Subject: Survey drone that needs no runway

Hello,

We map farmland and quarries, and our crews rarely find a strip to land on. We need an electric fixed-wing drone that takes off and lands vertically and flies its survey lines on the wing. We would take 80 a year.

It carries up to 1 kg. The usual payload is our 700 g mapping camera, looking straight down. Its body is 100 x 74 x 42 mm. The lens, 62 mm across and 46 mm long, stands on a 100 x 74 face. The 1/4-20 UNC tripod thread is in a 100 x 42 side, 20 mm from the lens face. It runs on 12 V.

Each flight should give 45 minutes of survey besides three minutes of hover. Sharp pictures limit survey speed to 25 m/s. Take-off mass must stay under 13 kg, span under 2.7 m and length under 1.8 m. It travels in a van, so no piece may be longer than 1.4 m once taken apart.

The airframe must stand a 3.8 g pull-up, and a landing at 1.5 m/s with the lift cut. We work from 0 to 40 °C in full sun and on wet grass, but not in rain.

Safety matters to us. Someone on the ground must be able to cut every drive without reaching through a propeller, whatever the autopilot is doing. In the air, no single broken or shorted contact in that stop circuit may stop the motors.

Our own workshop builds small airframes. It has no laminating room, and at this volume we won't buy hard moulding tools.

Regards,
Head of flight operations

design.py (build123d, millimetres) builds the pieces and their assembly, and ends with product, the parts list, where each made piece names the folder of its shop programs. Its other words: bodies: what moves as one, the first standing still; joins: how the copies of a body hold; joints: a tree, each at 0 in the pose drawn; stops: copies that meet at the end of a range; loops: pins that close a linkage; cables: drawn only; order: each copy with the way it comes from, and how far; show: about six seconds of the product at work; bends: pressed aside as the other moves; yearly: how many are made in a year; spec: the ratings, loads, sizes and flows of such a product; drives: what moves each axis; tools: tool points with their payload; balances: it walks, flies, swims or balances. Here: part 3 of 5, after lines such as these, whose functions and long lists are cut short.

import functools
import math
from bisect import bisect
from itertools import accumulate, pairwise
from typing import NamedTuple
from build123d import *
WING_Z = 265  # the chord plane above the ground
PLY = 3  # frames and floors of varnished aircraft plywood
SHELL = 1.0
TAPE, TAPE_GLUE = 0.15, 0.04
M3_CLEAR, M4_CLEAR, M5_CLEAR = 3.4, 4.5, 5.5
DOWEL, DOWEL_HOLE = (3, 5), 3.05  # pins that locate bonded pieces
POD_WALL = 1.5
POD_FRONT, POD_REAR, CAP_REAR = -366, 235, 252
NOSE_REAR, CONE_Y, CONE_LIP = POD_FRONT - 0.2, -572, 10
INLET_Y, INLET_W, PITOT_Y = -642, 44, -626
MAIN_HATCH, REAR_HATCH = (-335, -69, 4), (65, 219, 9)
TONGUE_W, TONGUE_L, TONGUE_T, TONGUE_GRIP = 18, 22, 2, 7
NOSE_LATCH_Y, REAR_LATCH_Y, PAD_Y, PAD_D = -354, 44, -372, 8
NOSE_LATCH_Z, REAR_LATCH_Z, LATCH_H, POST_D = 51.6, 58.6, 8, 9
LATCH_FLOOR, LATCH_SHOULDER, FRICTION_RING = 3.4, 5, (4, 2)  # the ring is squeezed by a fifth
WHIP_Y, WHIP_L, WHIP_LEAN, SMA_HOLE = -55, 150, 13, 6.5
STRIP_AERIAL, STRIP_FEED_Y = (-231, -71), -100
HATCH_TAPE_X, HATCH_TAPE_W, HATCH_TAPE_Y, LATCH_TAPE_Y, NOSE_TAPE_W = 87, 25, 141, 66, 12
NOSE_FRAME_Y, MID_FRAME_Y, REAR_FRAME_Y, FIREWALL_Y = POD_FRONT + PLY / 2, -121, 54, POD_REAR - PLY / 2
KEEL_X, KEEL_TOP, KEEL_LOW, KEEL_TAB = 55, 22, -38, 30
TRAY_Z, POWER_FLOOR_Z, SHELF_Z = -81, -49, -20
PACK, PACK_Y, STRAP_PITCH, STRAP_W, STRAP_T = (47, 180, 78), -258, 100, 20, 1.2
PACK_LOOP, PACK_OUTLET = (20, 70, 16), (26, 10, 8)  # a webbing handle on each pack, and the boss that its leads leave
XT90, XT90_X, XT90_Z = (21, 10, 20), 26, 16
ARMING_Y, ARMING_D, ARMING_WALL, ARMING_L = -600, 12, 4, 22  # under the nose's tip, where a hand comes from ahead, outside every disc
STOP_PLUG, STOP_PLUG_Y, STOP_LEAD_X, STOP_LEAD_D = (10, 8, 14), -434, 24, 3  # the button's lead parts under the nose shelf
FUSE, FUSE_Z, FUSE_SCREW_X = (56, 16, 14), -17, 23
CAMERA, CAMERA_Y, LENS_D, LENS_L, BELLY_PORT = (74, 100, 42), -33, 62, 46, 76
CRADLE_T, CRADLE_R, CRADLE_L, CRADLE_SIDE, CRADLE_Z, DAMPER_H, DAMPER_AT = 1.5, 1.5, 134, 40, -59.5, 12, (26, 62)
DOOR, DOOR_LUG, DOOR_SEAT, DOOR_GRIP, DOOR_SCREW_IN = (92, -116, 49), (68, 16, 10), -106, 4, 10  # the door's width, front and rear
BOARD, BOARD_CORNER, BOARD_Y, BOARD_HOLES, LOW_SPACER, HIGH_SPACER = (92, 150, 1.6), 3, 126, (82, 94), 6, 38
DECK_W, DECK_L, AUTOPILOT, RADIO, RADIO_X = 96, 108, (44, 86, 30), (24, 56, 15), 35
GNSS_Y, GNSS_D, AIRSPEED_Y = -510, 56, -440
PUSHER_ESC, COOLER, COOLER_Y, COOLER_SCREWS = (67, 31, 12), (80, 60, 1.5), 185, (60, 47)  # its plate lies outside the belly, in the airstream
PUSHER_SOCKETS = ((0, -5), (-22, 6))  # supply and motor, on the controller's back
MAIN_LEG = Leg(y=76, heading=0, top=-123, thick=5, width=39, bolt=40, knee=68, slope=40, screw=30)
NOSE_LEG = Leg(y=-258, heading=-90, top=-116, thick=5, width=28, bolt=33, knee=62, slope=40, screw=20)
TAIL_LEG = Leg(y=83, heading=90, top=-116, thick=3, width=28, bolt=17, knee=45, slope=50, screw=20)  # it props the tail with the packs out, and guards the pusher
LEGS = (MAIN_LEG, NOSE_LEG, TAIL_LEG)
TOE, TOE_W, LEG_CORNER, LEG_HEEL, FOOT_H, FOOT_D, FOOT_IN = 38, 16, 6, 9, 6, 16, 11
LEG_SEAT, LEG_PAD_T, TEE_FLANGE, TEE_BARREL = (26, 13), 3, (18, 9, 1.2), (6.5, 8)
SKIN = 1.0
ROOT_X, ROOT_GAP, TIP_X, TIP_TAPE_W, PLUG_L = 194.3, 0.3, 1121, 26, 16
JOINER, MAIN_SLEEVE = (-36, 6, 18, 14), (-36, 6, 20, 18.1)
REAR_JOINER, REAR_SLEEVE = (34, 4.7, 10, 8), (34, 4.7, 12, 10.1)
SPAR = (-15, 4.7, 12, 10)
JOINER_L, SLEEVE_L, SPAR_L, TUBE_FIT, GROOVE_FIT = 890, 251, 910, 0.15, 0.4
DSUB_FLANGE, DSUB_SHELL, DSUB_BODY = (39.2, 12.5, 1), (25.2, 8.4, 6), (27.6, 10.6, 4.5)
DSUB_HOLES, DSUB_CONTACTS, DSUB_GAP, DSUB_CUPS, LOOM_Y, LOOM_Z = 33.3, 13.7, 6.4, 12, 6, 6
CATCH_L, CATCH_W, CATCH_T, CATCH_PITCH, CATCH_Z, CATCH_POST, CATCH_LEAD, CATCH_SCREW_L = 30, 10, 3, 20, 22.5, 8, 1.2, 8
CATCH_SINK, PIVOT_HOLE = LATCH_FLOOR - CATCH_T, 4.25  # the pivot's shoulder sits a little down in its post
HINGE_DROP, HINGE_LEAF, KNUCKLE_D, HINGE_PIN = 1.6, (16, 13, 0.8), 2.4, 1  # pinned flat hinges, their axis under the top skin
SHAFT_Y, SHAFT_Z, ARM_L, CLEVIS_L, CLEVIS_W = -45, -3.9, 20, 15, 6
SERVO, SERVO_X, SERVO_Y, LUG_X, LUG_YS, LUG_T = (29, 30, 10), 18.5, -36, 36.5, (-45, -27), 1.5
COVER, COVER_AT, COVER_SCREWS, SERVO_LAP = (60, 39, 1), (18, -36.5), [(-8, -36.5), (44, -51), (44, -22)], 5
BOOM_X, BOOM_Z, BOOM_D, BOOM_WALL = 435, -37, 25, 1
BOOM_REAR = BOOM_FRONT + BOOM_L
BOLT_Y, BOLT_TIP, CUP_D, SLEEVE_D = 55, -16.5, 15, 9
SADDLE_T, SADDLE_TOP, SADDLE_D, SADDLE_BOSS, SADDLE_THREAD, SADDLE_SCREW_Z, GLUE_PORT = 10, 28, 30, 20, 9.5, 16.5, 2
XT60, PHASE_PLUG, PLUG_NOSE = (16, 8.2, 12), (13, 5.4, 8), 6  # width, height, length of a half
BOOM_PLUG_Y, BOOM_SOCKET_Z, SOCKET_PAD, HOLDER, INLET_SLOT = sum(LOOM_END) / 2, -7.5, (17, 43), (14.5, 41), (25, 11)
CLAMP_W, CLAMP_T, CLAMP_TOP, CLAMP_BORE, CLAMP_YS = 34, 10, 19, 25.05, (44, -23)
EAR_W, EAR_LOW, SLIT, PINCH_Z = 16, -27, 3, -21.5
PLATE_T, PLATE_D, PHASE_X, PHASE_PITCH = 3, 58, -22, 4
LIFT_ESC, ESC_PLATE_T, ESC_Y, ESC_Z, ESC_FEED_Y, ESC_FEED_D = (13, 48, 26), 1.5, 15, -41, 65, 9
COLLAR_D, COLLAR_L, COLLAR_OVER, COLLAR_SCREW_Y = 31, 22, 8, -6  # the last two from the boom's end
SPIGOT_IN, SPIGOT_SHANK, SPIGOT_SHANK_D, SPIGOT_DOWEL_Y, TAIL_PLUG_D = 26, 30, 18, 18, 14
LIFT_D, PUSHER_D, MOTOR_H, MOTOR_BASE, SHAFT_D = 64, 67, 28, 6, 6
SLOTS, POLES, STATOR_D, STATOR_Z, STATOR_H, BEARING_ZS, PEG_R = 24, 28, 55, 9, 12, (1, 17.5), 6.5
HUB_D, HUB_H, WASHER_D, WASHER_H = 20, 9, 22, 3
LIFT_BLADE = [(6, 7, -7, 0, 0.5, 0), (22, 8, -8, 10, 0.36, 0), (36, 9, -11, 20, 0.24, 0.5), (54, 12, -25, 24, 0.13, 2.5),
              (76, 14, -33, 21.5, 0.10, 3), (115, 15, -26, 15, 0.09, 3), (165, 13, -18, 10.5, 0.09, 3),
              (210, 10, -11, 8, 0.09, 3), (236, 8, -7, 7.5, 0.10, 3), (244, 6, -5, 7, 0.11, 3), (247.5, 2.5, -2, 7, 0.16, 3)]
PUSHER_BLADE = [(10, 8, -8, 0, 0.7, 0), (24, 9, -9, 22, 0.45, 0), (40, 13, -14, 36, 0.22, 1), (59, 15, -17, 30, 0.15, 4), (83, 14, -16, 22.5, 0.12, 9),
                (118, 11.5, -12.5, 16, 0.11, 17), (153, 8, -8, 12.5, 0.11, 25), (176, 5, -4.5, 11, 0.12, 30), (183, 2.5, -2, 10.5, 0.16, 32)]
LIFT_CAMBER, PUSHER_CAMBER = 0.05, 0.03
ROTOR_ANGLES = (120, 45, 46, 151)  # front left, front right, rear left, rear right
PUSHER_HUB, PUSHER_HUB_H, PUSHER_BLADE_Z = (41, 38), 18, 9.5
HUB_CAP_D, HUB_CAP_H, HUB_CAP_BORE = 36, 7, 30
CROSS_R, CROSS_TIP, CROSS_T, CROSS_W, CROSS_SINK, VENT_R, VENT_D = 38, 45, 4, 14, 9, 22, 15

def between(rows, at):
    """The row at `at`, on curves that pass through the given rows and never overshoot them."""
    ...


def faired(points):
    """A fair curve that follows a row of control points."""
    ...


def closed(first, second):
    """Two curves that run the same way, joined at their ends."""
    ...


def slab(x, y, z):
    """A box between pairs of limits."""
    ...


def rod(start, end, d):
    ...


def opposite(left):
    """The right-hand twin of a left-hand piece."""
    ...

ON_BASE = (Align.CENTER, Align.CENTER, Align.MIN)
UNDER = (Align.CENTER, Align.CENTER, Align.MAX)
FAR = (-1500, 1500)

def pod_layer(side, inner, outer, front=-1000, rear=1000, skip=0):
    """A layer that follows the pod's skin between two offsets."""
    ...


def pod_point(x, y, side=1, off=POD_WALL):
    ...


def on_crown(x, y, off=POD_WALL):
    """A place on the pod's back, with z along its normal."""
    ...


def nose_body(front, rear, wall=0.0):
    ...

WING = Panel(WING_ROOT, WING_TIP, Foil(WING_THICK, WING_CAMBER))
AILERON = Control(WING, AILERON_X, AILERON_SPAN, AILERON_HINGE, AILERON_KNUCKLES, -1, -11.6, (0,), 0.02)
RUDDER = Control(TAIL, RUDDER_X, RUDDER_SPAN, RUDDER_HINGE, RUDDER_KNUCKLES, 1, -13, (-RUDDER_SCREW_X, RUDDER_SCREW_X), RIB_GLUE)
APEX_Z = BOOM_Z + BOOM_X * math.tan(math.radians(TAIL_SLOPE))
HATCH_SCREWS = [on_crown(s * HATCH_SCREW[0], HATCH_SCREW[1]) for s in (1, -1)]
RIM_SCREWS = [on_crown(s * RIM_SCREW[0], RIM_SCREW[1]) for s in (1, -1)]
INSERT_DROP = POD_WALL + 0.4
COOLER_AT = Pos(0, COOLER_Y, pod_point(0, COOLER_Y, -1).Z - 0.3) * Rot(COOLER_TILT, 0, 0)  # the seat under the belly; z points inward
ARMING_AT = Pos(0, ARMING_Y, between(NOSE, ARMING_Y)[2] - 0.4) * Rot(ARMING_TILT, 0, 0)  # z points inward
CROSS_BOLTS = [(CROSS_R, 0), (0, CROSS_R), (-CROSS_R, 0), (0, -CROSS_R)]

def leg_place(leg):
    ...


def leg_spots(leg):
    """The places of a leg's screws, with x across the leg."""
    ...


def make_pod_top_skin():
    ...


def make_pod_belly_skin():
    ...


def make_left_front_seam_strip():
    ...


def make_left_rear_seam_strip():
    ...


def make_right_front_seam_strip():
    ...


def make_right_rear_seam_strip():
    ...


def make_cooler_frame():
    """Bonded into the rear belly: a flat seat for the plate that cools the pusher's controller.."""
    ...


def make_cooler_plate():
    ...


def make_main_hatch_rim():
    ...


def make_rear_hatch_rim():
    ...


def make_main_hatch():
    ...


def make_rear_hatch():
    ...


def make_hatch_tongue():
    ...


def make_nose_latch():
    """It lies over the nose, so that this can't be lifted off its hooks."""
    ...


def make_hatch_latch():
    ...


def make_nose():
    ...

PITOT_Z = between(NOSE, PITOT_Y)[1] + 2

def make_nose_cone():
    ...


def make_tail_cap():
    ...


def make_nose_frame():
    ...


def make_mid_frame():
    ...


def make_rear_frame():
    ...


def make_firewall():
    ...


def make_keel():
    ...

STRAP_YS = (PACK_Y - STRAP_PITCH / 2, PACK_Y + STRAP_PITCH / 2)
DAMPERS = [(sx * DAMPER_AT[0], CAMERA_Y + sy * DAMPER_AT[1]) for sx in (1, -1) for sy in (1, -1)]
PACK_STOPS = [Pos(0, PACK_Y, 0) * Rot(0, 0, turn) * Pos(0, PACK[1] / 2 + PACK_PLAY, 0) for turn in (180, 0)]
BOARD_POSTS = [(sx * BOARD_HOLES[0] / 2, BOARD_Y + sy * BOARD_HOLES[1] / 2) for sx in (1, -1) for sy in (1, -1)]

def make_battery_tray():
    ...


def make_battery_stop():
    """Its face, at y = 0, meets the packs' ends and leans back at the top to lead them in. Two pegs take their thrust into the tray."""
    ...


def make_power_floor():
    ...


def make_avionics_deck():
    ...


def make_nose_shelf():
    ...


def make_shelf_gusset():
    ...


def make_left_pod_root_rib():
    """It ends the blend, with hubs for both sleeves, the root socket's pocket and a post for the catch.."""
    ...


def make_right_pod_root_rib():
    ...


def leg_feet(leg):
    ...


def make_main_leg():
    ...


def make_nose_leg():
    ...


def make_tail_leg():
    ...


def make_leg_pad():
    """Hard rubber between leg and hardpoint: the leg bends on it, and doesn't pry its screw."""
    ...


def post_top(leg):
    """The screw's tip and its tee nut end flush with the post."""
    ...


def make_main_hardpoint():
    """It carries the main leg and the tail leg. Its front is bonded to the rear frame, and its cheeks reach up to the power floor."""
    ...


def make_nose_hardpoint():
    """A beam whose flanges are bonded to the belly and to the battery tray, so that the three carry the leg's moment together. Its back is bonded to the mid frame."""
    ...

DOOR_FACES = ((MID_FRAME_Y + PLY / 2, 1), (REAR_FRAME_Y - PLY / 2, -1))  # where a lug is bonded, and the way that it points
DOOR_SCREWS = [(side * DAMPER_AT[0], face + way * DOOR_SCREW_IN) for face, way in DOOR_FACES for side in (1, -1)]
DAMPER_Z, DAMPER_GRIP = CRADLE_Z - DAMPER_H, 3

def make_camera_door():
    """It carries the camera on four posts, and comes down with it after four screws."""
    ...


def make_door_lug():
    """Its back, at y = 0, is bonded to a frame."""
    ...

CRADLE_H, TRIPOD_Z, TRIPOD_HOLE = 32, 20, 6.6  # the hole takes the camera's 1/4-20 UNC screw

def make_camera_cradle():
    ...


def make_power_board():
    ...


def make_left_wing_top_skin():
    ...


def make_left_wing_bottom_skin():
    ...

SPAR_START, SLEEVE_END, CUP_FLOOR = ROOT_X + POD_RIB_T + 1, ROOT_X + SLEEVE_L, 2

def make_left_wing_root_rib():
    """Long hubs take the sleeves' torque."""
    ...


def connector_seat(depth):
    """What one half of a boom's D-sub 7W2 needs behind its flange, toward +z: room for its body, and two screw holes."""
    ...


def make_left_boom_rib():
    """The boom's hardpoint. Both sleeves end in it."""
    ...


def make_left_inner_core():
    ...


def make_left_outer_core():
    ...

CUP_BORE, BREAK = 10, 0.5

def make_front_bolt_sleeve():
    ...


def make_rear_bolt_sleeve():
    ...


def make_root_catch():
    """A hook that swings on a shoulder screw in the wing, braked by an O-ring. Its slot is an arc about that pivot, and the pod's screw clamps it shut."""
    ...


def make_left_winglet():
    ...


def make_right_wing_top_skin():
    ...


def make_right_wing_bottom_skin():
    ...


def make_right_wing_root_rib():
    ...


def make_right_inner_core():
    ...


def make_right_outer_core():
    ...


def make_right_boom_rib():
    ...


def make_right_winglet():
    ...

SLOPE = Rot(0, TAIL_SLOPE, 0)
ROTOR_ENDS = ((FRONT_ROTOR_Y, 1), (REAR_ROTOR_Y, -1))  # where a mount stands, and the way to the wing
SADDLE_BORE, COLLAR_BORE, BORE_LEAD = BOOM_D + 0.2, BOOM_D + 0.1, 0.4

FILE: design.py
def make_plug_holder():
    """Bonded on the boom: it carries the plug that meets the wing's socket, and lines the slot that the leads enter.."""
    top, foot = BOOM_SOCKET_Z - DSUB_GAP - DSUB_FLANGE[2] - BOOM_Z, 9.5
    with BuildPart() as holder:
        with BuildSketch(Plane.XY.offset(foot)):
            RectangleRounded(*HOLDER, 3)
        extrude(amount=top - foot)
        add(rod((0, -BOLT_Y, 0), (0, BOLT_Y, 0), BOOM_D + 0.2), mode=Mode.SUBTRACT)
        for wall, mode in ((0.1, Mode.ADD), (0.1 + SHELL, Mode.SUBTRACT)):
            with BuildSketch(Plane.XY.offset(foot)):
                SlotOverall(INLET_SLOT[0] - 2 * wall, INLET_SLOT[1] - 2 * wall, rotation=90)
            extrude(amount=top - foot, mode=mode)
        add(Pos(0, 0, top) * Rot(180, 0, 0) * connector_seat(DSUB_BODY[2] + 0.4), mode=Mode.SUBTRACT)
    return holder.part


BOOM_SEAT_D = BOOM_D - 2 * BOOM_WALL - 0.2


def make_boom_plug():
    with BuildPart() as plug:
        with BuildSketch(Plane.XZ):
            with BuildLine():
                tip = RadiusArc((7, 5), (0, 11), -7.1)
                Polyline(tip @ 1, (0, 4), (BOOM_SEAT_D / 2 - 2, -1), (BOOM_SEAT_D / 2 - 2, -12), (BOOM_SEAT_D / 2 - 0.6, -12),
                         (BOOM_SEAT_D / 2, -11), (BOOM_SEAT_D / 2, 0), (BOOM_D / 2, 0), (BOOM_D / 2, 1.5), tip @ 0)
            make_face()
        revolve(axis=Axis.Z)
    return plug.part


# outside profiles (radius, z) of the turned pieces; z runs aft from the boom's end
COLLAR_FRONT = COLLAR_OVER - COLLAR_L

COLLAR_PROFILE = [(COLLAR_D / 2 - 1, COLLAR_FRONT), (COLLAR_D / 2, COLLAR_FRONT + 1), (COLLAR_D / 2, 0), (BOOM_D / 2 + 1.5, COLLAR_OVER)]
SPIGOT_END = COLLAR_OVER + SPIGOT_SHANK
SPIGOT_PROFILE = [(BOOM_SEAT_D / 2 - 1, -SPIGOT_IN), (BOOM_SEAT_D / 2, 1 - SPIGOT_IN), (BOOM_SEAT_D / 2, 0), (BOOM_D / 2, 0),
                  (BOOM_D / 2, COLLAR_OVER), (SPIGOT_SHANK_D / 2, COLLAR_OVER), (SPIGOT_SHANK_D / 2, SPIGOT_END - BREAK),
                  (SPIGOT_SHANK_D / 2 - BREAK, SPIGOT_END)]
SPIGOT_BORE = TAIL_PLUG_D + 0.1


def turned(profile, bore, lead_in):
    (_, first), (_, last) = profile[0], profile[-1]
    inside = [(bore / 2 + lead_in, last), (bore / 2, last - lead_in), (bore / 2, first + lead_in), (bore / 2 + lead_in, first)]
    with BuildPart() as piece:
        with BuildSketch(Plane.XZ):
            Polygon(*profile, *inside, align=None)
        revolve(axis=Axis.Z)
    return piece.part


def make_tail_collar():
    with BuildPart() as collar:
        add(turned(COLLAR_PROFILE, COLLAR_BORE, BORE_LEAD))
        add(rod((-COLLAR_D, 0, COLLAR_SCREW_Y), (COLLAR_D, 0, COLLAR_SCREW_Y), M3_CLEAR), mode=Mode.SUBTRACT)
        add(rod((0, 0, COLLAR_SCREW_Y), (0, -COLLAR_D, COLLAR_SCREW_Y), 3), mode=Mode.SUBTRACT)  # M3
    return collar.part


def make_tail_spigot():
    with BuildPart() as spigot:
        add(turned(SPIGOT_PROFILE, SPIGOT_BORE, BORE_LEAD))
        add(rod((-COLLAR_D, 0, COLLAR_SCREW_Y), (COLLAR_D, 0, COLLAR_SCREW_Y), 3), mode=Mode.SUBTRACT)  # M3
        add(rod((0, 0, SPIGOT_DOWEL_Y), (0, COLLAR_D, SPIGOT_DOWEL_Y), DOWEL_HOLE), mode=Mode.SUBTRACT)
    return spigot.part


WASHER_PROFILE = [(WASHER_D / 2, 0), (WASHER_D / 2, WASHER_H - 1.5), (WASHER_D / 2 - 1.5, WASHER_H)]
WASHER_BORE = SHAFT_D + 0.2


def make_propeller_washer():
    with BuildPart() as washer:
        with BuildSketch(Plane.XZ):
            Polygon(*WASHER_PROFILE, (WASHER_BORE / 2, WASHER_H), (WASHER_BORE / 2, 0), align=None)
        revolve(axis=Axis.Z)
    return washer.part


HUB_CAP_PROFILE = [(HUB_CAP_D / 2 - BREAK, 0), (HUB_CAP_D / 2, BREAK), (HUB_CAP_D / 2, HUB_CAP_H - 1), (HUB_CAP_D / 2 - 1, HUB_CAP_H)]


def make_pusher_washer():
    """A bright cup that caps the pusher's hub, with the nut sunk in it."""
    with BuildPart() as cup:
        with BuildSketch(Plane.XZ):
            Polygon((0, 0), *HUB_CAP_PROFILE, (0, HUB_CAP_H), align=None)
        revolve(axis=Axis.Z)
        with Locations((0, 0, HUB_CAP_H)):
            CounterBoreHole(WASHER_BORE / 2, HUB_CAP_BORE / 2, HUB_CAP_H - WASHER_H)
    return cup.part


# ================================================================ bought: standard parts
def screw(kind, d, length):
    """The origin lies in the face that bears on the work, or in the flat top of a sunk head; the shank points to -z."""
    head_d, head_h = {"cap": {3: (5.5, 3), 4: (7, 4), 5: (8.5, 5)}, "button": {3: (5.7, 1.65), 4: (7.6, 2.2), 5: (9.5, 2.75), 6.35: (11, 3.3)},
                      "sunk": {3: (6.7, 1.86), 4: (8.96, 2.48)}, "tapping": {2.2: (4.2, 1.8), 2.9: (5.5, 2.4)}}[kind][d]
    r, big = d / 2, head_d / 2
    head = {"cap": [(r, 0), (big, 0), (big, 0.9 * head_h), (0.9 * big, head_h), (0, head_h)],
            "button": [(r, 0), (big, 0), (big, 0.15 * head_h), (0.75 * big, 0.7 * head_h), (0.45 * big, head_h), (0, head_h)],
            "sunk": [(r, -head_h), (big, 0), (0, 0)],
            "tapping": [(r, 0), (big, 0), (big, 0.55 * head_h), (0.66 * big, head_h), (0, head_h)]}[kind]
    point = 0.8 * d if kind == "tapping" else 0.12 * d
    with BuildPart() as piece:
        with BuildSketch(Plane.XZ):
            Polygon((0, -length), (max(r - point, 0.1 * d), -length), (r, point - length), *head, align=None)
        revolve(axis=Axis.Z)
        with BuildSketch(Plane.XY.offset(head[-1][1])):
            if kind == "tapping":
                Rectangle(d, 0.25 * d)
                Rectangle(0.25 * d, d)
            else:
                RegularPolygon(d * (0.46 if kind == "cap" else 0.36), 6)
        extrude(amount=-0.6 * head_h, mode=Mode.SUBTRACT)
    return piece.part


def ring(outside, bore, length):
    with BuildPart() as piece:
        with BuildSketch():
            Circle(outside / 2)
            Circle(bore / 2, mode=Mode.SUBTRACT)
        extrude(amount=length)
    return piece.part


def insert(d, length):
    with BuildPart() as piece:
        Cylinder((d + 1) / 2, length, align=UNDER)
        Hole(d / 2)
    return piece.part


def plain_nut(d, flats, height):
    with BuildPart() as nut:
        with BuildSketch():
            RegularPolygon(flats / 2, 6, major_radius=False)
            Circle(d / 2, mode=Mode.SUBTRACT)
        extrude(amount=height)
    return nut.part


def lock_nut(d, flats, body, height):
    with BuildPart() as nut:
        with BuildSketch():
            RegularPolygon(flats / 2, 6, major_radius=False)
        extrude(amount=body)
        Cylinder(0.47 * flats, height, align=ON_BASE)
        Hole(d / 2)
    return nut.part


def pin(d, length, align=ON_BASE):
    with BuildPart() as piece:
        Cylinder(d / 2, length, align=align)
        chamfer(piece.edges().filter_by(GeomType.CIRCLE), 0.1 * d)
    return piece.part


def block(size, corner=2.0, edge=0.8):
    """A unit's case, standing on z = 0."""
    with BuildPart() as case:
        with BuildSketch():
            RectangleRounded(*size[:2], corner)
        extrude(amount=size[2])
        chamfer(case.edges().group_by(Axis.Z)[-1], edge)
    return case.part


def make_latch_screw():
    with BuildPart() as piece:
        Cylinder(1.5, 4, align=UNDER)
        Cylinder(2, LATCH_SHOULDER, align=ON_BASE)
        with Locations((0, 0, LATCH_SHOULDER)):
            Cylinder(3.75, 3, align=ON_BASE)
        with BuildSketch(Plane.XY.offset(LATCH_SHOULDER + 3)):
            RegularPolygon(1.15, 6)
        extrude(amount=-2, mode=Mode.SUBTRACT)
    return piece.part


def make_friction_ring():
    bore, cord = FRICTION_RING
    with BuildPart() as o_ring:
        Torus((bore + cord) / 2, cord / 2)
    return o_ring.part


def make_tee_nut():
    """The origin lies under its slab, and its barrel points to -z."""
    with BuildPart() as nut:
        with BuildSketch():
            RectangleRounded(*TEE_FLANGE[:2], 3)
        extrude(amount=TEE_FLANGE[2])
        Cylinder(TEE_BARREL[0] / 2, TEE_BARREL[1], align=UNDER)
        Hole(2.5)
    return nut.part


def make_foot():
    with BuildPart() as foot:
        Cone(6.7, FOOT_D / 2, FOOT_H, align=UNDER)
    return foot.part


def hexagon_spacer(length):
    with BuildPart() as spacer:
        with BuildSketch():
            RegularPolygon(2.75, 6, major_radius=False)
        extrude(amount=length)
        with Locations((0, 0, length), Rot(180, 0, 0)):
            Hole(1.5, 10)
    return spacer.part


def make_main_fuse():
    """The holder stands on z = 0; its cover lifts off the two studs."""
    with BuildPart() as holder:
        add(block(FUSE, 3, 1.5))
        with Locations(*[Location((side * FUSE_SCREW_X, 0, 0), (180, 0, 0)) for side in (1, -1)]):
            Hole(1.5, 7)
    return holder.part


def make_grommet():
    """As it sits in the boom's underside."""
    with BuildPart() as grommet:
        for inner, outer, d in ((-BOOM_WALL - 1.2, -BOOM_WALL, ESC_FEED_D + 1.4), (-BOOM_WALL - 0.5, 0.5, ESC_FEED_D), (0, 1.2, ESC_FEED_D + 3)):
            shell = rod((0, -10, 0), (0, 10, 0), BOOM_D + 2 * outer) - rod((0, -10, 0), (0, 10, 0), BOOM_D + 2 * inner)
            add(shell & rod((0, 0, 0), (0, 0, -BOOM_D), d))
        Hole(3.2, BOOM_D)
    return grommet.part


def make_damper():
    with BuildPart() as damper:
        with BuildSketch(Plane.XZ):
            Polygon((1.5, 0), (5, 0), (5, 3), (4, DAMPER_H / 2), (5, DAMPER_H - 3), (5, DAMPER_H), (1.5, DAMPER_H),
                    (1.5, DAMPER_H - 5.5), (0, DAMPER_H - 5.5), (0, 5.5), (1.5, 5.5), align=None)
        revolve(axis=Axis.Z)
    return damper.part


def make_arming_switch():
    """The origin lies under the bezel, and z points into the panel."""
    with BuildPart() as switch:
        for d, low, high in ((ARMING_D + 2, -7, -2.5), (ARMING_D + 5, -2.5, 0), (ARMING_D, 0, ARMING_L - 5)):
            add(rod((0, 0, low), (0, 0, high), d))
        fillet(switch.edges().group_by(Axis.Z)[0], 2)
        with Locations((0, 0, ARMING_L)):
            Box(7, 5, 5, align=UNDER)  # four tags
    return switch.part


# ================================================================ bought: motors and propellers, their insides
BEARING_D, BEARING_W, STATOR_SEAT, AIR_GAP, MAGNET_T, FLUX_RING_T, BELL_TOP = 15, 5, 19, 0.4, 1.5, 1.5, 3
BELL_BORE = STATOR_D + 2 * (AIR_GAP + MAGNET_T + FLUX_RING_T)
LIFT_STUD, PUSHER_STUD = MOTOR_H + HUB_H + WASHER_H + 9, MOTOR_H + PUSHER_HUB_H + WASHER_H + 9


def motor_base(outside, bolt_circle, bolt_d, first_angle):
    with BuildPart() as base:
        Cylinder(outside / 2, MOTOR_BASE, align=ON_BASE)
        Cylinder(STATOR_SEAT / 2, BEARING_ZS[1] + BEARING_W, align=ON_BASE)
        Hole(BEARING_D / 2 - 1.5)
        add(rod((0, 0, 0), (0, 0, BEARING_ZS[0] + BEARING_W), BEARING_D), mode=Mode.SUBTRACT)
        add(rod((0, 0, BEARING_ZS[1]), (0, 0, MOTOR_H), BEARING_D), mode=Mode.SUBTRACT)
        with PolarLocations(bolt_circle / 2, 4, first_angle):
            Hole(bolt_d / 2)
    return base.part


def make_motor_stator():
    with BuildPart() as stator:
        with BuildSketch(Plane.XY.offset(STATOR_Z)):
            Circle(STATOR_D / 2)
            Circle(STATOR_D / 2 - 1.2, mode=Mode.SUBTRACT)
            with PolarLocations(STATOR_D / 2, SLOTS, 180 / SLOTS):
                Rectangle(4, 1.6, mode=Mode.SUBTRACT)
            Circle(17)
            with PolarLocations(21.5, SLOTS):
                Rectangle(10.5, 2.4)
            Circle(STATOR_SEAT / 2, mode=Mode.SUBTRACT)
        extrude(amount=STATOR_H)
        with Locations((0, 0, STATOR_Z + STATOR_H / 2)):
            with PolarLocations(21.7, SLOTS):
                Box(8, 4.2, STATOR_H + 3.6)  # the coils
    return stator.part


def make_motor_magnets():
    with BuildPart() as magnets:
        with BuildSketch(Plane.XY.offset(STATOR_Z - 0.5)):
            Circle(BELL_BORE / 2)
            Circle(BELL_BORE / 2 - FLUX_RING_T, mode=Mode.SUBTRACT)
            with PolarLocations(STATOR_D / 2 + AIR_GAP + MAGNET_T / 2, POLES):
                Rectangle(MAGNET_T, 5.4)
        extrude(amount=STATOR_H + 1)
    return magnets.part


def make_motor_bearing():
    """A shielded 696."""
    with BuildPart() as bearing:
        add(ring(BEARING_D, SHAFT_D + 0.04, BEARING_W))
        for z in (0, BEARING_W - 0.4):
            add(Pos(0, 0, z) * ring(BEARING_D - 2.4, SHAFT_D + 2.9, 0.4), mode=Mode.SUBTRACT)
    return bearing.part


def motor_bell(outside, stud):
    """The bell with its shaft, clip and two drive pegs."""
    skirt = MOTOR_BASE + 0.6
    with BuildPart() as bell:
        with Locations((0, 0, skirt)):
            Cylinder(outside / 2, MOTOR_H - skirt, align=ON_BASE)
        fillet(bell.edges().group_by(Axis.Z)[-1], 2.5)
        add(rod((0, 0, 0), (0, 0, MOTOR_H - BELL_TOP), BELL_BORE), mode=Mode.SUBTRACT)
        add(rod((0, 0, 0.1), (0, 0, stud), SHAFT_D))
        add(rod((0, 0, BEARING_ZS[1] + BEARING_W + 0.05), (0, 0, MOTOR_H), SHAFT_D + 2.6))
        add(rod((0, 0, BEARING_ZS[0] - 0.75), (0, 0, BEARING_ZS[0] - 0.05), SHAFT_D + 2.6))
        with Locations((0, PEG_R, MOTOR_H), (0, -PEG_R, MOTOR_H)):
            Cylinder(1.25, 3, align=ON_BASE)
    return bell.part


BLADE_SECTION = [(0, 0), (0, 0.3), (0.2, 0.58), (0.55, 0.48), (0.9, 0.2), (1, 0)]  # along the chord, half thickness


def blade(rows, full_camber, hand, push=1):
    """Along x; hand 1 leads toward +y, and push 1 pulls toward +z."""
    def section(r, lead, trail, angle, thick, rise):
        cos, sin = math.cos(math.radians(angle)), math.sin(math.radians(angle))
        chord, camber = (lead - trail) / cos, full_camber * min(angle / 6, 1)
        sides = [[(s * chord, (side * half * thick + 4 * camber * s * (1 - s)) * chord) for s, half in BLADE_SECTION] for side in (1, -1)]
        return closed(*(faired([Vector(r, hand * (lead - u * cos + v * sin), rise + push * (v * cos + (lead / cos - u) * sin)) for u, v in points])
                        for points in sides))

    steps = [rows[0][0] + (rows[-1][0] - rows[0][0]) * math.sin(k * math.pi / 40) for k in range(19)] + [rows[-1][0]]
    return Solid.make_loft([section(r, *between(rows, r)) for r in steps])


def bored_hub():
    with BuildPart() as holes:
        Cylinder(SHAFT_D / 2 + 0.05, 30, align=ON_BASE)
        with Locations((0, PEG_R), (0, -PEG_R)):
            Cylinder(1.3, 4, align=ON_BASE)
    return holes.part


def lift_propeller(hand):
    with BuildPart() as propeller:
        Cylinder(HUB_D / 2, HUB_H, align=ON_BASE)
        with Locations((0, 0, HUB_H / 2)):
            with PolarLocations(0, 2):
                add(blade(LIFT_BLADE, LIFT_CAMBER, hand))
        add(bored_hub(), mode=Mode.SUBTRACT)
    return propeller.part


def make_pusher_propeller():
    """Two fixed blades that rake aft."""
    with BuildPart() as propeller:
        Cone(PUSHER_HUB[0] / 2, PUSHER_HUB[1] / 2, PUSHER_HUB_H, align=ON_BASE)
        with Locations((0, 0, PUSHER_BLADE_Z)):
            with PolarLocations(0, 2):
                add(blade(PUSHER_BLADE, PUSHER_CAMBER, 1, -1))
        add(bored_hub(), mode=Mode.SUBTRACT)
    return propeller.part


# ================================================================ bought: servos, plugs and avionics
def make_servo():
    """The origin lies on the output shaft, in the plane of the arm."""
    with BuildPart() as servo:
        with Locations((SERVO_X, SERVO_Y - SHAFT_Y)):
            Box(*SERVO)
        chamfer(servo.edges().filter_by(Axis.X), 0.8)
        with BuildSketch():
            with Locations(*[(LUG_X - 2, y - SHAFT_Y) for y in LUG_YS]):
                SlotOverall(9, 5)
            with Locations(*[(LUG_X, y - SHAFT_Y) for y in LUG_YS]):
                Circle(1.2, mode=Mode.SUBTRACT)
        extrude(amount=LUG_T / 2, both=True)
        add(rod((0, 0, 0), (12, 0, 0), 5.06), mode=Mode.SUBTRACT)
    return servo.part


def make_servo_arm():
    with BuildPart() as arm:
        with BuildSketch(Plane.YZ):
            Polygon((-3, 0), (-2.5, -ARM_L), (2.5, -ARM_L), (3, 0), align=None)
            with Locations((0, -ARM_L)):
                Circle(2.6)
                Circle(1.05, mode=Mode.SUBTRACT)
        extrude(amount=1, both=True)
        add(rod((-1, 0, 0), (SERVO_X - SERVO[0] / 2 - 0.1, 0, 0), 7))
        add(rod((0, 0, 0), (11, 0, 0), 5))
    return arm.part


def make_clevis():
    with BuildPart() as clevis:
        with BuildSketch(Plane.YZ):
            with Locations((3.25, 0)):
                SlotOverall(11.5, 5)
            Circle(1, mode=Mode.SUBTRACT)
        extrude(amount=CLEVIS_W / 2, both=True)
        add(rod((0, 7, 0), (0, CLEVIS_L, 0), 4.6))
        add(slab((-1.15, 1.15), (-5, 6), FAR), mode=Mode.SUBTRACT)
        add(rod((0, 7.5, 0), (0, CLEVIS_L, 0), 2), mode=Mode.SUBTRACT)
    return clevis.part


CLIP_Z, CLIP_T, CLIP_GROOVE = CLEVIS_W + 0.1, 0.4, 1.5


def make_clevis_pin():
    """The origin lies under the head."""
    with BuildPart() as piece:
        Cylinder(1.7, 0.8, align=UNDER)
        Cylinder(0.98, CLIP_Z + 1.4, align=ON_BASE)
        add(Pos(0, 0, CLIP_Z) * ring(3, CLIP_GROOVE, CLIP_T + 0.05), mode=Mode.SUBTRACT)
    return piece.part


def make_pin_clip():
    """Open toward +x."""
    with BuildPart() as clip:
        with BuildSketch():
            Circle(2)
            Circle(CLIP_GROOVE / 2, mode=Mode.SUBTRACT)
            Rectangle(3, 1.28, align=(Align.MIN, Align.CENTER), mode=Mode.SUBTRACT)
        extrude(amount=CLIP_T)
    return clip.part


def hinge_leaf(moving):
    """One half of a flat hinge about x: the fixed one has the outer knuckles and the pin, the moving one the middle knuckle."""
    width, reach, thick = HINGE_LEAF
    middle = width / 6
    with BuildPart() as leaf:
        with Locations((0, reach / 2 if moving else -reach / 2)):
            Box(width, reach, thick)
        with Locations(Rot(0, 90, 0)):
            if moving:
                Cylinder(KNUCKLE_D / 2 + 0.15, width, mode=Mode.SUBTRACT)
                Cylinder(KNUCKLE_D / 2, 2 * middle - 0.1)
                with Locations((0, KNUCKLE_D / 2)):
                    Box(thick, KNUCKLE_D / 2, 2 * middle - 0.1)
                Cylinder(HINGE_PIN / 2 + 0.03, width, mode=Mode.SUBTRACT)
            else:
                Cylinder(KNUCKLE_D / 2, width)
                Cylinder(KNUCKLE_D / 2 + 0.15, 2 * middle, mode=Mode.SUBTRACT)
                Cylinder(HINGE_PIN / 2, width)
    return leaf.part


def connector_nose(size, play):
    """The keyed nose of a plug, from z = 0 toward +z."""
    with BuildPart() as nose:
        with BuildSketch():
            Trapezoid(size[0] - 3 + 2 * play, max(size[1] - 3, 3) + 2 * play, 78)
        extrude(amount=PLUG_NOSE + 3 * play)
    return nose.part


def connector(size, male):
    """One half of a keyed connector: it mates at z = 0 and lies toward +z."""
    with BuildPart() as half:
        Box(*size, align=ON_BASE)
        if male:
            add(Rot(0, 180, 0) * connector_nose(size, 0))
        else:
            add(connector_nose(size, 0.1), mode=Mode.SUBTRACT)
    return half.part


def d_connector(male):
    """One half of a D-sub 7W2. The origin lies in the flange's face, and the solder cups point to -z."""
    def d_shape(size, grow):
        with BuildSketch() as shape:
            Trapezoid(size[0] + 2 * grow + 0.8, size[1] + 2 * grow, 80)
            fillet(shape.vertices(), 2.6 + grow)
        return shape.sketch

    with BuildPart() as half:
        with BuildSketch():
            RectangleRounded(*DSUB_FLANGE[:2], 1)
            with GridLocations(DSUB_HOLES, 0, 2, 1):
                Circle(1.3, mode=Mode.SUBTRACT)
        extrude(amount=-DSUB_FLANGE[2])
        extrude(d_shape(DSUB_SHELL, 0.5 if male else -0.1), amount=DSUB_SHELL[2])
        if male:
            extrude(d_shape(DSUB_SHELL, 0), amount=DSUB_SHELL[2], mode=Mode.SUBTRACT)
        extrude(Pos(0, 0, -DSUB_FLANGE[2]) * d_shape(DSUB_BODY, -0.4), amount=-DSUB_BODY[2])
        with GridLocations(DSUB_CONTACTS, 0, 2, 1):
            Cylinder(2.7, DSUB_CUPS, align=UNDER)
        Box(6.6, 4, DSUB_CUPS, align=UNDER)
    return half.part


TAIL_PLUG_L, TAIL_PLUG_FLANGE = 16, (17, 2)


def round_connector(male):
    """The plug's flange stops it in the tail's spigot; the socket hangs on the boom's lead."""
    with BuildPart() as half:
        Cylinder(TAIL_PLUG_D / 2, TAIL_PLUG_L, align=ON_BASE)
        if male:
            Cylinder(TAIL_PLUG_FLANGE[0] / 2, TAIL_PLUG_FLANGE[1], align=ON_BASE)
        play = 0 if male else 0.1
        with BuildSketch():
            Circle(4.5 + play)
            with Locations((0, 5.5 + play)):
                Rectangle(10, 4, mode=Mode.SUBTRACT)
        extrude(amount=-PLUG_NOSE if male else PLUG_NOSE + 0.3, mode=Mode.ADD if male else Mode.SUBTRACT)
    return half.part


def make_battery_strap():
    (w, _, h), low = PACK, TRAY_Z - PLY / 2
    with BuildPart() as strap:
        with BuildSketch(Plane.XZ):
            with Locations((0, low + (h + PLY) / 2)):
                RectangleRounded(2 * (w + STRAP_T), h + PLY + 2 * STRAP_T, STRAP_T + 1)
                RectangleRounded(2 * w, h + PLY, 1, mode=Mode.SUBTRACT)
        extrude(amount=STRAP_W / 2, both=True)
    return strap.part


def make_battery():
    with BuildPart() as pack:
        Box(*PACK, align=ON_BASE)
        fillet(pack.edges(), 3)
        with Locations((0, (PACK[1] - PACK_OUTLET[1]) / 2, PACK[2] + PACK_OUTLET[2])):
            Box(*PACK_OUTLET[:2], PACK_OUTLET[2] + 3, align=UNDER)
        width, length, height = PACK_LOOP
        with BuildSketch(Plane.YZ):
            with Locations((0, PACK[2])):
                RectangleRounded(length, 2 * height, 10)
                RectangleRounded(length - 2 * STRAP_T, 2 * (height - STRAP_T), 10 - STRAP_T, mode=Mode.SUBTRACT)
        extrude(amount=width / 2, both=True)
    return pack.part


def make_camera():
    with BuildPart() as camera:
        Box(*CAMERA, align=ON_BASE)
        fillet(camera.edges(), 3)
        Cylinder(LENS_D / 2, LENS_L, align=UNDER)
        add(rod((0, 0, -LENS_L), (0, 0, 3 - LENS_L), LENS_D - 10), mode=Mode.SUBTRACT)
        add(rod((CAMERA[0] / 2, 0, TRIPOD_Z), (CAMERA[0] / 2 - 7, 0, TRIPOD_Z), 6.35), mode=Mode.SUBTRACT)  # 1/4-20 UNC
    return camera.part


def make_autopilot():
    w, length, h = AUTOPILOT
    with BuildPart() as autopilot:
        add(block((w, length, 18), 3))
        with Locations((0, 0, 17)):
            add(block((38, 38, h - 17), 3, 2))
        with Locations((0, 30, 18), (0, -30, 18)):
            with GridLocations(12, 9, 3, 2):
                Box(9, 4, 8, mode=Mode.SUBTRACT)  # sockets
    return autopilot.part


PUSHER_INLET, PUSHER_OUTLET = (Pos(x, y, PUSHER_ESC[2]) for x, y in PUSHER_SOCKETS)


def make_pusher_controller():
    """It stands on its heat-spreading face, with the sockets for supply and motor in its back."""
    with BuildPart() as controller:
        add(block(PUSHER_ESC))
        for place, size in ((PUSHER_INLET, XT60), (PUSHER_OUTLET, PHASE_PLUG)):
            add(place * Rot(0, 180, 0) * connector_nose(size, 0.1), mode=Mode.SUBTRACT)
    return controller.part


ESC_X = EAR_W / 2 - LIFT_ESC[0] / 2
ESC_INLET = Plane((ESC_X, ESC_Y + LIFT_ESC[1] / 2, ESC_Z), x_dir=(0, 0, 1), z_dir=(0, 1, 0)).location
ESC_OUTLET = Plane((ESC_X - LIFT_ESC[0] / 2, 0, ESC_Z), x_dir=(0, 1, 0), z_dir=(-1, 0, 0)).location


def make_lift_controller():
    """As it hangs under its mount: the supply's socket in the end toward the wing, the motor's beside the fins."""
    with BuildPart() as controller:
        with Locations((ESC_X, ESC_Y, ESC_Z)):
            Box(*LIFT_ESC)
        fillet(controller.edges().filter_by(Axis.X), 2)
        with Locations(*[(ESC_X - LIFT_ESC[0] / 2, ESC_Y + 5, ESC_Z + 4 * k) for k in range(-2, 3)]):
            Box(3, 22, 2, mode=Mode.SUBTRACT)
        for place, size in ((ESC_INLET, XT60), (ESC_OUTLET, PHASE_PLUG)):
            add(place * Rot(0, 180, 0) * connector_nose(size, 0.1), mode=Mode.SUBTRACT)
    return controller.part


def make_gnss_receiver():
    with BuildPart() as puck:
        Cylinder(GNSS_D / 2, 17, align=ON_BASE)
        fillet(puck.edges().group_by(Axis.Z)[-1], 6)
    return puck.part


def make_pitot_probe():
    with BuildPart() as probe:
        Cylinder(2.8, 1.5, align=ON_BASE)
        add(rod((0, 0, -14), (0, 0, 14), 4))
        add(rod((0, 3, 12), (0, -9, 12), 3))
        add(rod((0, -9, 12), (0, -4, 12), 1.4), mode=Mode.SUBTRACT)
    return probe.part


WHIP_Z, SMA_D, SMA_L, SMA_NUT = pod_point(0, WHIP_Y).Z, 6.35, 8, 2


def make_aerial_jack():
    """An SMA bulkhead jack; the origin lies on the skin's outside."""
    with BuildPart() as jack:
        add(rod((0, 0, -POD_WALL), (0, 0, SMA_L), SMA_D))
        with Locations((0, 0, -POD_WALL)):
            Box(9, 9, 11, align=UNDER)
    return jack.part


def make_whip_aerial():
    with BuildPart() as whip:
        Cylinder(5, 12, align=ON_BASE)
        with Locations(Location((0, 0, 12), (-WHIP_LEAN, 0, 0))):
            Sphere(4.6)
            Cone(4.2, 2, WHIP_L - 12, align=ON_BASE)
        add(rod((0, 0, 0), (0, 0, 7), SMA_D), mode=Mode.SUBTRACT)
    return whip.part


def make_strip_aerial():
    front, rear = STRIP_AERIAL
    with BuildPart() as strip:
        with BuildSketch(Plane.YZ):
            with BuildLine():
                foot = Spline(*[(y, pod_point(0, y).Z + 0.08) for y in (front + (rear - front) * k / 6 for k in range(7))])
                Polyline(foot @ 1, foot @ 1 + Vector(0, 10), foot @ 0 + Vector(2, 4), foot @ 0)
            make_face()
        extrude(amount=4, both=True)
        with BuildSketch():
            Polygon((-1.5, front), (1.5, front), (3, rear), (-3, rear), align=None)
        extrude(amount=80, mode=Mode.INTERSECT)
    return strip.part


# ================================================================ bought: sealing tape over the field joints
TAPE_IN, TAPE_OUT = TAPE_GLUE, TAPE_GLUE + TAPE


def hatch_tape(x, y):
    span = (y - HATCH_TAPE_W / 2, y + HATCH_TAPE_W / 2)
    with BuildPart() as tape:
        add(pod_layer(1, POD_WALL + TAPE_IN, POD_WALL + TAPE_OUT, *span, 4))
        add(slab(x, span, FAR), mode=Mode.INTERSECT)
    return tape.part


def make_nose_tape():
    front, rear = CONE_Y - NOSE_TAPE_W / 2, CONE_Y + NOSE_TAPE_W / 2
    with BuildPart() as tape:
        add(nose_body(front, rear, -TAPE_OUT - 0.05))
        add(nose_body(front - 1, rear + 1, -TAPE_IN - 0.05), mode=Mode.SUBTRACT)
    return tape.part


def make_winglet_tape():
    inboard, outboard = TIP_X - TIP_TAPE_W / 2, TIP_X + TIP_TAPE_W / 2 - 0.5
    with BuildPart() as tape:
        add(WING.body(inboard, outboard, SKIN + TAPE_OUT))
        add(WING.body(inboard - 1, outboard + 1, SKIN + TAPE_IN), mode=Mode.SUBTRACT)
    return tape.part


# ================================================================ places
AIR = Pos(0, 0, WING_Z)
SIDES = (1, -1)  # left, right
UPSIDE_DOWN, ABOUT_Y, ABOUT_Z = Rot(180, 0, 0), Rot(0, 180, 0), Rot(0, 0, 180)
AFT, FORWARD, OUTBOARD = Rot(-90, 0, 0), Rot(90, 0, 0), Rot(0, 90, 0)  # where z points
SIDE_VIEW, END_VIEW = Plane.YZ.location, Plane.XZ.location
NO_TURN = Location()


def across(place):
    """The mirror image of a place, for a piece that is mirrored or symmetric in its own x."""
    p = Plane(place)
    return Plane((-p.origin.X, p.origin.Y, p.origin.Z), x_dir=(p.x_dir.X, -p.x_dir.Y, -p.x_dir.Z), z_dir=(-p.z_dir.X, p.z_dir.Y, p.z_dir.Z)).location


def pairs(*places, flip=NO_TURN):
    """The places on the left, then their twins on the right; flip turns a piece that is symmetric in another axis."""
    return [AIR * p for p in places] + [AIR * across(p) * flip for p in places]


def aboard(*places):
    return [AIR * p for p in places]


def placed(piece, places):
    return [place * piece for place in places]


TAIL_AT = Pos(0, 0, APEX_Z) * SLOPE
BOOM_AT = Pos(BOOM_X, 0, BOOM_Z)
BOOM_END = BOOM_AT * Pos(0, BOOM_REAR, 0) * AFT
LEFT_TAIL, RIGHT_TAIL = pairs(TAIL_AT)
AILERON_HINGES, RUDDER_HINGES = pairs(AILERON.frame), pairs(TAIL_AT * RUDDER.frame)
HINGES = AILERON_HINGES + RUDDER_HINGES
SERVO_WAYS = [control.way * side for control in (AILERON, RUDDER) for side in SIDES]
SHAFT_AT = Pos(0, SHAFT_Y, SHAFT_Z)
LINK_L, LINK_RISE, PUSHROD_L = math.hypot(SHAFT_Y, SHAFT_Z), math.degrees(math.atan2(-SHAFT_Z, -SHAFT_Y)), 26
LINKS = [hinge * SHAFT_AT * Pos(0, 0, -ARM_L) * Rot(LINK_RISE, 0, 0) for hinge in HINGES]
CLEVISES = [link * end for link in LINKS for end in (NO_TURN, Pos(0, LINK_L, 0) * ABOUT_Z)]
CLEVIS_PINS = [link * Pos(-CLEVIS_W / 2, y, 0) * OUTBOARD for link in LINKS for y in (0, LINK_L)]
COVER_ZS = [control.cover_z for control in (AILERON, RUDDER) for _ in SIDES]
FIXED_LEAVES, MOVING_LEAVES = ([place for frame, control in ((AILERON.frame, AILERON), (TAIL_AT * RUDDER.frame, RUDDER))
                                for place in pairs(*[frame * leaf for leaf in control.leaves(moving)])] for moving in (False, True))
SERVO_SCREWS = [hinge * Pos(way * x, y, z) * UPSIDE_DOWN for hinge, way, cover_z in zip(HINGES, SERVO_WAYS, COVER_ZS)
                for x, y, z in [*((LUG_X, y, SHAFT_Z - LUG_T / 2) for y in LUG_YS), *((x, y, cover_z - COVER[2]) for x, y in COVER_SCREWS)]]

MOUNTS = [AIR * Pos(side * BOOM_X, y, BOOM_Z) * Rot(0, 0, 90 - 90 * way) for y, way in ROTOR_ENDS for side in SIDES]
MOTORS = [mount * Pos(0, 0, CLAMP_TOP + PLATE_T) for mount in MOUNTS]
ROTORS = [Pos(motor.position) * Rot(0, 0, angle) for motor, angle in zip(MOTORS, ROTOR_ANGLES)]
CROSS_AT = AIR * Pos(0, CAP_REAR, 0) * AFT
PUSHER = CROSS_AT * Pos(0, 0, CROSS_T)
PUSHER_TOP = MOTOR_H + PUSHER_HUB_H
MOUNT_SEATS = aboard(*[Pos(x, FIREWALL_Y - PLY / 2, -z) for x, z in CROSS_BOLTS])
SADDLES = [BOOM_AT * Pos(0, y, 0) for y in (-BOLT_Y, BOLT_Y)]
BOOM_PLUG, BOOM_SOCKET = (Pos(BOOM_X, BOOM_PLUG_Y, BOOM_SOCKET_Z - DSUB_GAP / 2) * Rot(0, 0, 90) * turn * Pos(0, 0, -DSUB_GAP / 2) for turn in (NO_TURN, ABOUT_Y))
ROOT_PLUG, ROOT_SOCKET = (Pos(ROOT_X, LOOM_Y, LOOM_Z) * SIDE_VIEW * turn * Pos(0, 0, -DSUB_GAP / 2) for turn in (ABOUT_Y, NO_TURN))

LATCHES = aboard(Pos(0, NOSE_LATCH_Y, NOSE_LATCH_Z), Pos(0, REAR_LATCH_Y, REAR_LATCH_Z))
POSTS = pairs(Pos(ROOT_X + CATCH_PITCH / 2, 0, CATCH_Z - CATCH_SINK), Pos(ROOT_X - CATCH_PITCH / 2, 0, CATCH_Z))  # wing, pod; wing, pod
CATCH_PIVOTS, CATCH_SCREWS = POSTS[::2], [p * Pos(0, 0, CATCH_T) for p in POSTS[1::2]]
LEG_SEATS = [(AIR * spot, leg) for leg in LEGS for spot in leg_spots(leg)]
LEG_SCREWS = [spot * Pos(0, 0, leg.top - leg.thick) * UPSIDE_DOWN for spot, leg in LEG_SEATS]
DOOR_BOLTS = aboard(*[Pos(x, y, DOOR_SEAT) * UPSIDE_DOWN for x, y in DOOR_SCREWS])
INSERTS = [*LATCHES, *aboard(*[p * Pos(0, 0, -INSERT_DROP) for p in HATCH_SCREWS + RIM_SCREWS]), *POSTS, *DOOR_BOLTS]
FUSE_AT = AIR * Pos(0, MID_FRAME_Y + PLY / 2, FUSE_Z) * AFT

FLOOR_TOP, TRAY_TOP, SHELF_TOP = POWER_FLOOR_Z + PLY / 2, TRAY_Z + PLY / 2, SHELF_Z + PLY / 2
BOARD_TOP = FLOOR_TOP + LOW_SPACER + BOARD[2]
DECK_TOP = BOARD_TOP + HIGH_SPACER + PLY
CAMERA_AT = AIR * Pos(0, CAMERA_Y, CRADLE_Z + CRADLE_T)
SWITCH_AT, COOLER_SEAT = aboard(ARMING_AT, COOLER_AT)
STOP_AT = AIR * Pos(STOP_LEAD_X, STOP_PLUG_Y, SHELF_Z - (PLY + STOP_PLUG[1]) / 2) * AFT
XT90_Y = MID_FRAME_Y - XT90[2] / 2
TAIL_PLUG_Z = -SPIGOT_IN - TAIL_PLUG_FLANGE[1]
AIRSPEED = (24, 30, 12)


def along_x(tube, start):
    return Pos(start, tube[0], tube[1]) * OUTBOARD


def carbon_tube(tube, length):
    return ring(tube[2], tube[3], length)


if __name__ == "__main__":
    assembly = Compound(children=[
        # pod
        AIR * make_pod_top_skin(),  # Pod top skin-1
        AIR * make_pod_belly_skin(),  # Pod belly skin-1
        AIR * make_left_front_seam_strip(),  # Left front seam strip-1
        AIR * make_right_front_seam_strip(),  # Right front seam strip-1
        AIR * make_left_rear_seam_strip(),  # Left rear seam strip-1
        AIR * make_right_rear_seam_strip(),  # Right rear seam strip-1
        AIR * make_nose(),  # Nose-1
        AIR * make_nose_cone(),  # Nose cone-1
        AIR * make_tail_cap(),  # Tail cap-1
        AIR * make_main_hatch(),  # Main hatch-1
        AIR * make_rear_hatch(),  # Rear hatch-1
        AIR * make_main_hatch_rim(),  # Main hatch rim-1
        AIR * make_rear_hatch_rim(),  # Rear hatch rim-1
        *placed(make_hatch_tongue(), aboard(*[on_crown(0, h[1] + TONGUE_GRIP - TONGUE_L / 2, -0.1) for h in (MAIN_HATCH, REAR_HATCH)])),  # Hatch tongue
        LATCHES[0] * make_nose_latch(),  # Nose latch-1
        LATCHES[1] * make_hatch_latch(),  # Hatch latch-1
        *placed(make_latch_screw(), LATCHES),  # Latch screw
        *placed(make_friction_ring(), [p * Pos(0, 0, (LATCH_FLOOR + LATCH_SHOULDER) / 2) for p in LATCHES + CATCH_PIVOTS]),  # Friction ring
        *placed(insert(3, 6), INSERTS),  # Insert M3
        *placed(screw("button", 3, 8), aboard(*HATCH_SCREWS, *RIM_SCREWS)),  # Hatch screw
        AIR * Pos(0, NOSE_FRAME_Y, 0) * END_VIEW * make_nose_frame(),  # Nose frame-1
        AIR * Pos(0, MID_FRAME_Y, 0) * END_VIEW * make_mid_frame(),  # Mid frame-1
        AIR * Pos(0, REAR_FRAME_Y, 0) * END_VIEW * make_rear_frame(),  # Rear frame-1
        AIR * Pos(0, FIREWALL_Y, 0) * END_VIEW * make_firewall(),  # Firewall-1
        *placed(make_keel(), pairs(Pos(KEEL_X, 0, 0) * SIDE_VIEW, flip=ABOUT_Y)),  # Keel
        AIR * Pos(0, 0, TRAY_Z) * make_battery_tray(),  # Battery tray-1
        *placed(make_battery_stop(), aboard(*[p * Pos(0, 0, TRAY_TOP) for p in PACK_STOPS])),  # Battery stop
        AIR * make_camera_door(),  # Camera door-1
        *placed(make_door_lug(), aboard(*[Pos(0, face, DOOR_SEAT) * Rot(0, 0, 90 - 90 * way) for face, way in DOOR_FACES])),  # Door lug
        *placed(screw("button", 3, 10), [p * Pos(0, 0, DOOR_GRIP) for p in DOOR_BOLTS]),  # Door screw
        AIR * Pos(0, 0, POWER_FLOOR_Z) * make_power_floor(),  # Power floor-1
        AIR * Pos(0, 0, SHELF_Z) * make_nose_shelf(),  # Nose shelf-1
        AIR * SIDE_VIEW * make_shelf_gusset(),  # Shelf gusset-1
        AIR * Pos(0, BOARD_Y, DECK_TOP - PLY / 2) * make_avionics_deck(),  # Avionics deck-1
        AIR * make_left_pod_root_rib(),  # Left pod root rib-1
        AIR * make_right_pod_root_rib(),  # Right pod root rib-1
        AIR * along_x(MAIN_SLEEVE, -ROOT_X) * carbon_tube(MAIN_SLEEVE, 2 * ROOT_X),  # Centre sleeve-1
        AIR * along_x(REAR_SLEEVE, -ROOT_X) * carbon_tube(REAR_SLEEVE, 2 * ROOT_X),  # Rear centre sleeve-1
        AIR * along_x(JOINER, -JOINER_L / 2) * carbon_tube(JOINER, JOINER_L),  # Main joiner-1
        AIR * along_x(REAR_JOINER, -JOINER_L / 2) * carbon_tube(REAR_JOINER, JOINER_L),  # Rear joiner-1
        *placed(make_root_catch(), pairs(Pos(ROOT_X, 0, CATCH_Z + CATCH_T / 2), flip=ABOUT_Y)),  # Root catch
        *placed(make_latch_screw(), CATCH_PIVOTS),  # Catch pivot
        *placed(screw("button", 3, CATCH_SCREW_L), CATCH_SCREWS),  # Catch screw
        AIR * hatch_tape((-HATCH_TAPE_X, HATCH_TAPE_X), HATCH_TAPE_Y),  # Hatch tape-1
        AIR * hatch_tape((11, HATCH_TAPE_X), LATCH_TAPE_Y),  # Left latch tape-1
        AIR * hatch_tape((-HATCH_TAPE_X, -11), LATCH_TAPE_Y),  # Right latch tape-1
        AIR * make_nose_tape(),  # Nose tape-1
        # legs
        AIR * make_main_hardpoint(),  # Main hardpoint-1
        AIR * make_nose_hardpoint(),  # Nose hardpoint-1
        AIR * leg_place(MAIN_LEG) * make_main_leg(),  # Main leg-1
        AIR * leg_place(NOSE_LEG) * make_nose_leg(),  # Nose leg-1
        AIR * leg_place(TAIL_LEG) * make_tail_leg(),  # Tail leg-1
        *placed(make_leg_pad(), [spot * Pos(0, 0, leg.top) for spot, leg in LEG_SEATS]),  # Leg pad
        *placed(make_tee_nut(), [spot * Pos(0, 0, post_top(leg) - TEE_FLANGE[2]) for spot, leg in LEG_SEATS]),  # Tee nut
        *placed(screw("button", 5, MAIN_LEG.screw), LEG_SCREWS[:2]),  # Main leg screw
        *placed(screw("button", 5, NOSE_LEG.screw), LEG_SCREWS[2:]),  # Leg screw
        *placed(make_foot(), [foot for leg in LEGS for foot in leg_feet(leg)]),  # Foot
        # equipment
        *placed(make_battery(), pairs(Pos(PACK[0] / 2, PACK_Y, TRAY_TOP))),  # Battery
        *placed(make_battery_strap(), aboard(*[Pos(0, y, 0) for y in STRAP_YS])),  # Battery strap
        *placed(connector(XT90, False), pairs(Pos(XT90_X, XT90_Y, XT90_Z) * AFT)),  # Battery socket
        *placed(connector(XT90, True), pairs(Pos(XT90_X, XT90_Y, XT90_Z) * AFT * ABOUT_Y)),  # Battery plug
        FUSE_AT * make_main_fuse(),  # Main fuse-1
        *placed(screw("button", 3, 8), [FUSE_AT * Pos(side * FUSE_SCREW_X, 0, -PLY) * UPSIDE_DOWN for side in SIDES]),  # Fuse screw
        SWITCH_AT * make_arming_switch(),  # Arming switch-1
        SWITCH_AT * Pos(0, 0, ARMING_WALL) * plain_nut(ARMING_D, 14, 2.5),  # Switch nut-1
        STOP_AT * connector(STOP_PLUG, False),  # Stop socket-1
        STOP_AT * ABOUT_Y * connector(STOP_PLUG, True),  # Stop plug-1
        CAMERA_AT * make_camera(),  # Camera-1
        AIR * Pos(0, CAMERA_Y, CRADLE_Z) * make_camera_cradle(),  # Camera cradle-1
        CAMERA_AT * Pos(CAMERA[0] / 2 + CRADLE_T, 0, TRIPOD_Z) * OUTBOARD * screw("button", 6.35, 6.5),  # Camera screw-1
        *placed(make_damper(), aboard(*[Pos(x, y, DAMPER_Z) for x, y in DAMPERS])),  # Damper
        *placed(screw("button", 3, 6), aboard(*[Pos(x, y, CRADLE_Z + CRADLE_T) for x, y in DAMPERS])),  # Cradle screw
        *placed(screw("cap", 3, 8), aboard(*[Pos(x, y, DAMPER_Z - DAMPER_GRIP) * UPSIDE_DOWN for x, y in DAMPERS])),  # Damper screw
        AIR * Pos(0, BOARD_Y, FLOOR_TOP + LOW_SPACER) * make_power_board(),  # Power board-1
        *placed(hexagon_spacer(LOW_SPACER), aboard(*[Pos(x, y, FLOOR_TOP) for x, y in BOARD_POSTS])),  # Board spacer
        *placed(hexagon_spacer(HIGH_SPACER), aboard(*[Pos(x, y, BOARD_TOP) for x, y in BOARD_POSTS])),  # Deck spacer
        *placed(screw("button", 3, 16), aboard(*[Pos(x, y, FLOOR_TOP - PLY) * UPSIDE_DOWN for x, y in BOARD_POSTS])),  # Board screw
        *placed(screw("button", 3, 10), aboard(*[Pos(x, y, DECK_TOP) for x, y in BOARD_POSTS])),  # Deck screw
        AIR * Pos(0, BOARD_Y, DECK_TOP) * make_autopilot(),  # Autopilot-1
        AIR * Pos(RADIO_X, BOARD_Y, DECK_TOP) * block(RADIO),  # Data radio-1
        AIR * Pos(-RADIO_X, BOARD_Y, DECK_TOP) * block(RADIO),  # Video radio-1
        AIR * make_cooler_frame(),  # Cooler frame-1
        COOLER_SEAT * Pos(0, 0, -COOLER[2] / 2) * make_cooler_plate(),  # Cooler plate-1
        *placed(screw("tapping", 2.9, 9.5), [COOLER_SEAT * p * Pos(0, 0, -COOLER[2]) * UPSIDE_DOWN for p in GridLocations(*COOLER_SCREWS, 2, 2)]),  # Cooler screw
        COOLER_SEAT * make_pusher_controller(),  # Pusher controller-1
        AIR * Pos(0, GNSS_Y, SHELF_TOP) * make_gnss_receiver(),  # GNSS receiver-1
        AIR * Pos(18, AIRSPEED_Y, SHELF_TOP) * block(AIRSPEED),  # Airspeed sensor-1
        AIR * Pos(0, PITOT_Y, PITOT_Z) * make_pitot_probe(),  # Pitot probe-1
        AIR * Pos(0, WHIP_Y, WHIP_Z) * make_aerial_jack(),  # Aerial jack-1
        AIR * Pos(0, WHIP_Y, WHIP_Z) * plain_nut(SMA_D, 8, SMA_NUT),  # Aerial nut-1
        AIR * Pos(0, WHIP_Y, WHIP_Z + SMA_NUT) * make_whip_aerial(),  # Whip aerial-1
        AIR * make_strip_aerial(),  # Strip aerial-1
        # wings
        AIR * make_left_wing_top_skin(),  # Left wing top skin-1
        AIR * make_left_wing_bottom_skin(),  # Left wing bottom skin-1
        AIR * make_right_wing_top_skin(),  # Right wing top skin-1
        AIR * make_right_wing_bottom_skin(),  # Right wing bottom skin-1
        AIR * make_left_winglet(),  # Left winglet-1
        AIR * make_right_winglet(),  # Right winglet-1
        AIR * make_winglet_tape(),  # Left winglet tape-1
        AIR * opposite(make_winglet_tape()),  # Right winglet tape-1
        AIR * make_left_wing_root_rib(),  # Left wing root rib-1
        AIR * make_right_wing_root_rib(),  # Right wing root rib-1
        AIR * make_left_boom_rib(),  # Left boom rib-1
        AIR * make_right_boom_rib(),  # Right boom rib-1
        AIR * make_left_inner_core(),  # Left inner core-1
        AIR * make_right_inner_core(),  # Right inner core-1
        AIR * make_left_outer_core(),  # Left outer core-1
        AIR * make_right_outer_core(),  # Right outer core-1
        *placed(carbon_tube(MAIN_SLEEVE, SLEEVE_L), pairs(along_x(MAIN_SLEEVE, ROOT_X))),  # Wing sleeve
        *placed(carbon_tube(REAR_SLEEVE, SLEEVE_L), pairs(along_x(REAR_SLEEVE, ROOT_X))),  # Rear wing sleeve
        *placed(carbon_tube(SPAR, SPAR_L), pairs(along_x(SPAR, SPAR_START))),  # Wing spar
        *placed(make_front_bolt_sleeve(), pairs(BOOM_AT * Pos(0, -BOLT_Y, SADDLE_TOP))),  # Front bolt sleeve
        *placed(make_rear_bolt_sleeve(), pairs(BOOM_AT * Pos(0, BOLT_Y, SADDLE_TOP))),  # Rear bolt sleeve
        *placed(d_connector(True), pairs(ROOT_PLUG)),  # Loom plug
        *placed(d_connector(False), pairs(ROOT_SOCKET)),  # Loom socket
        *placed(screw("tapping", 2.2, 9.5), pairs(*[p * Pos(s * DSUB_HOLES / 2, 0, 0) for p in (ROOT_PLUG, ROOT_SOCKET) for s in SIDES])),  # Loom screw
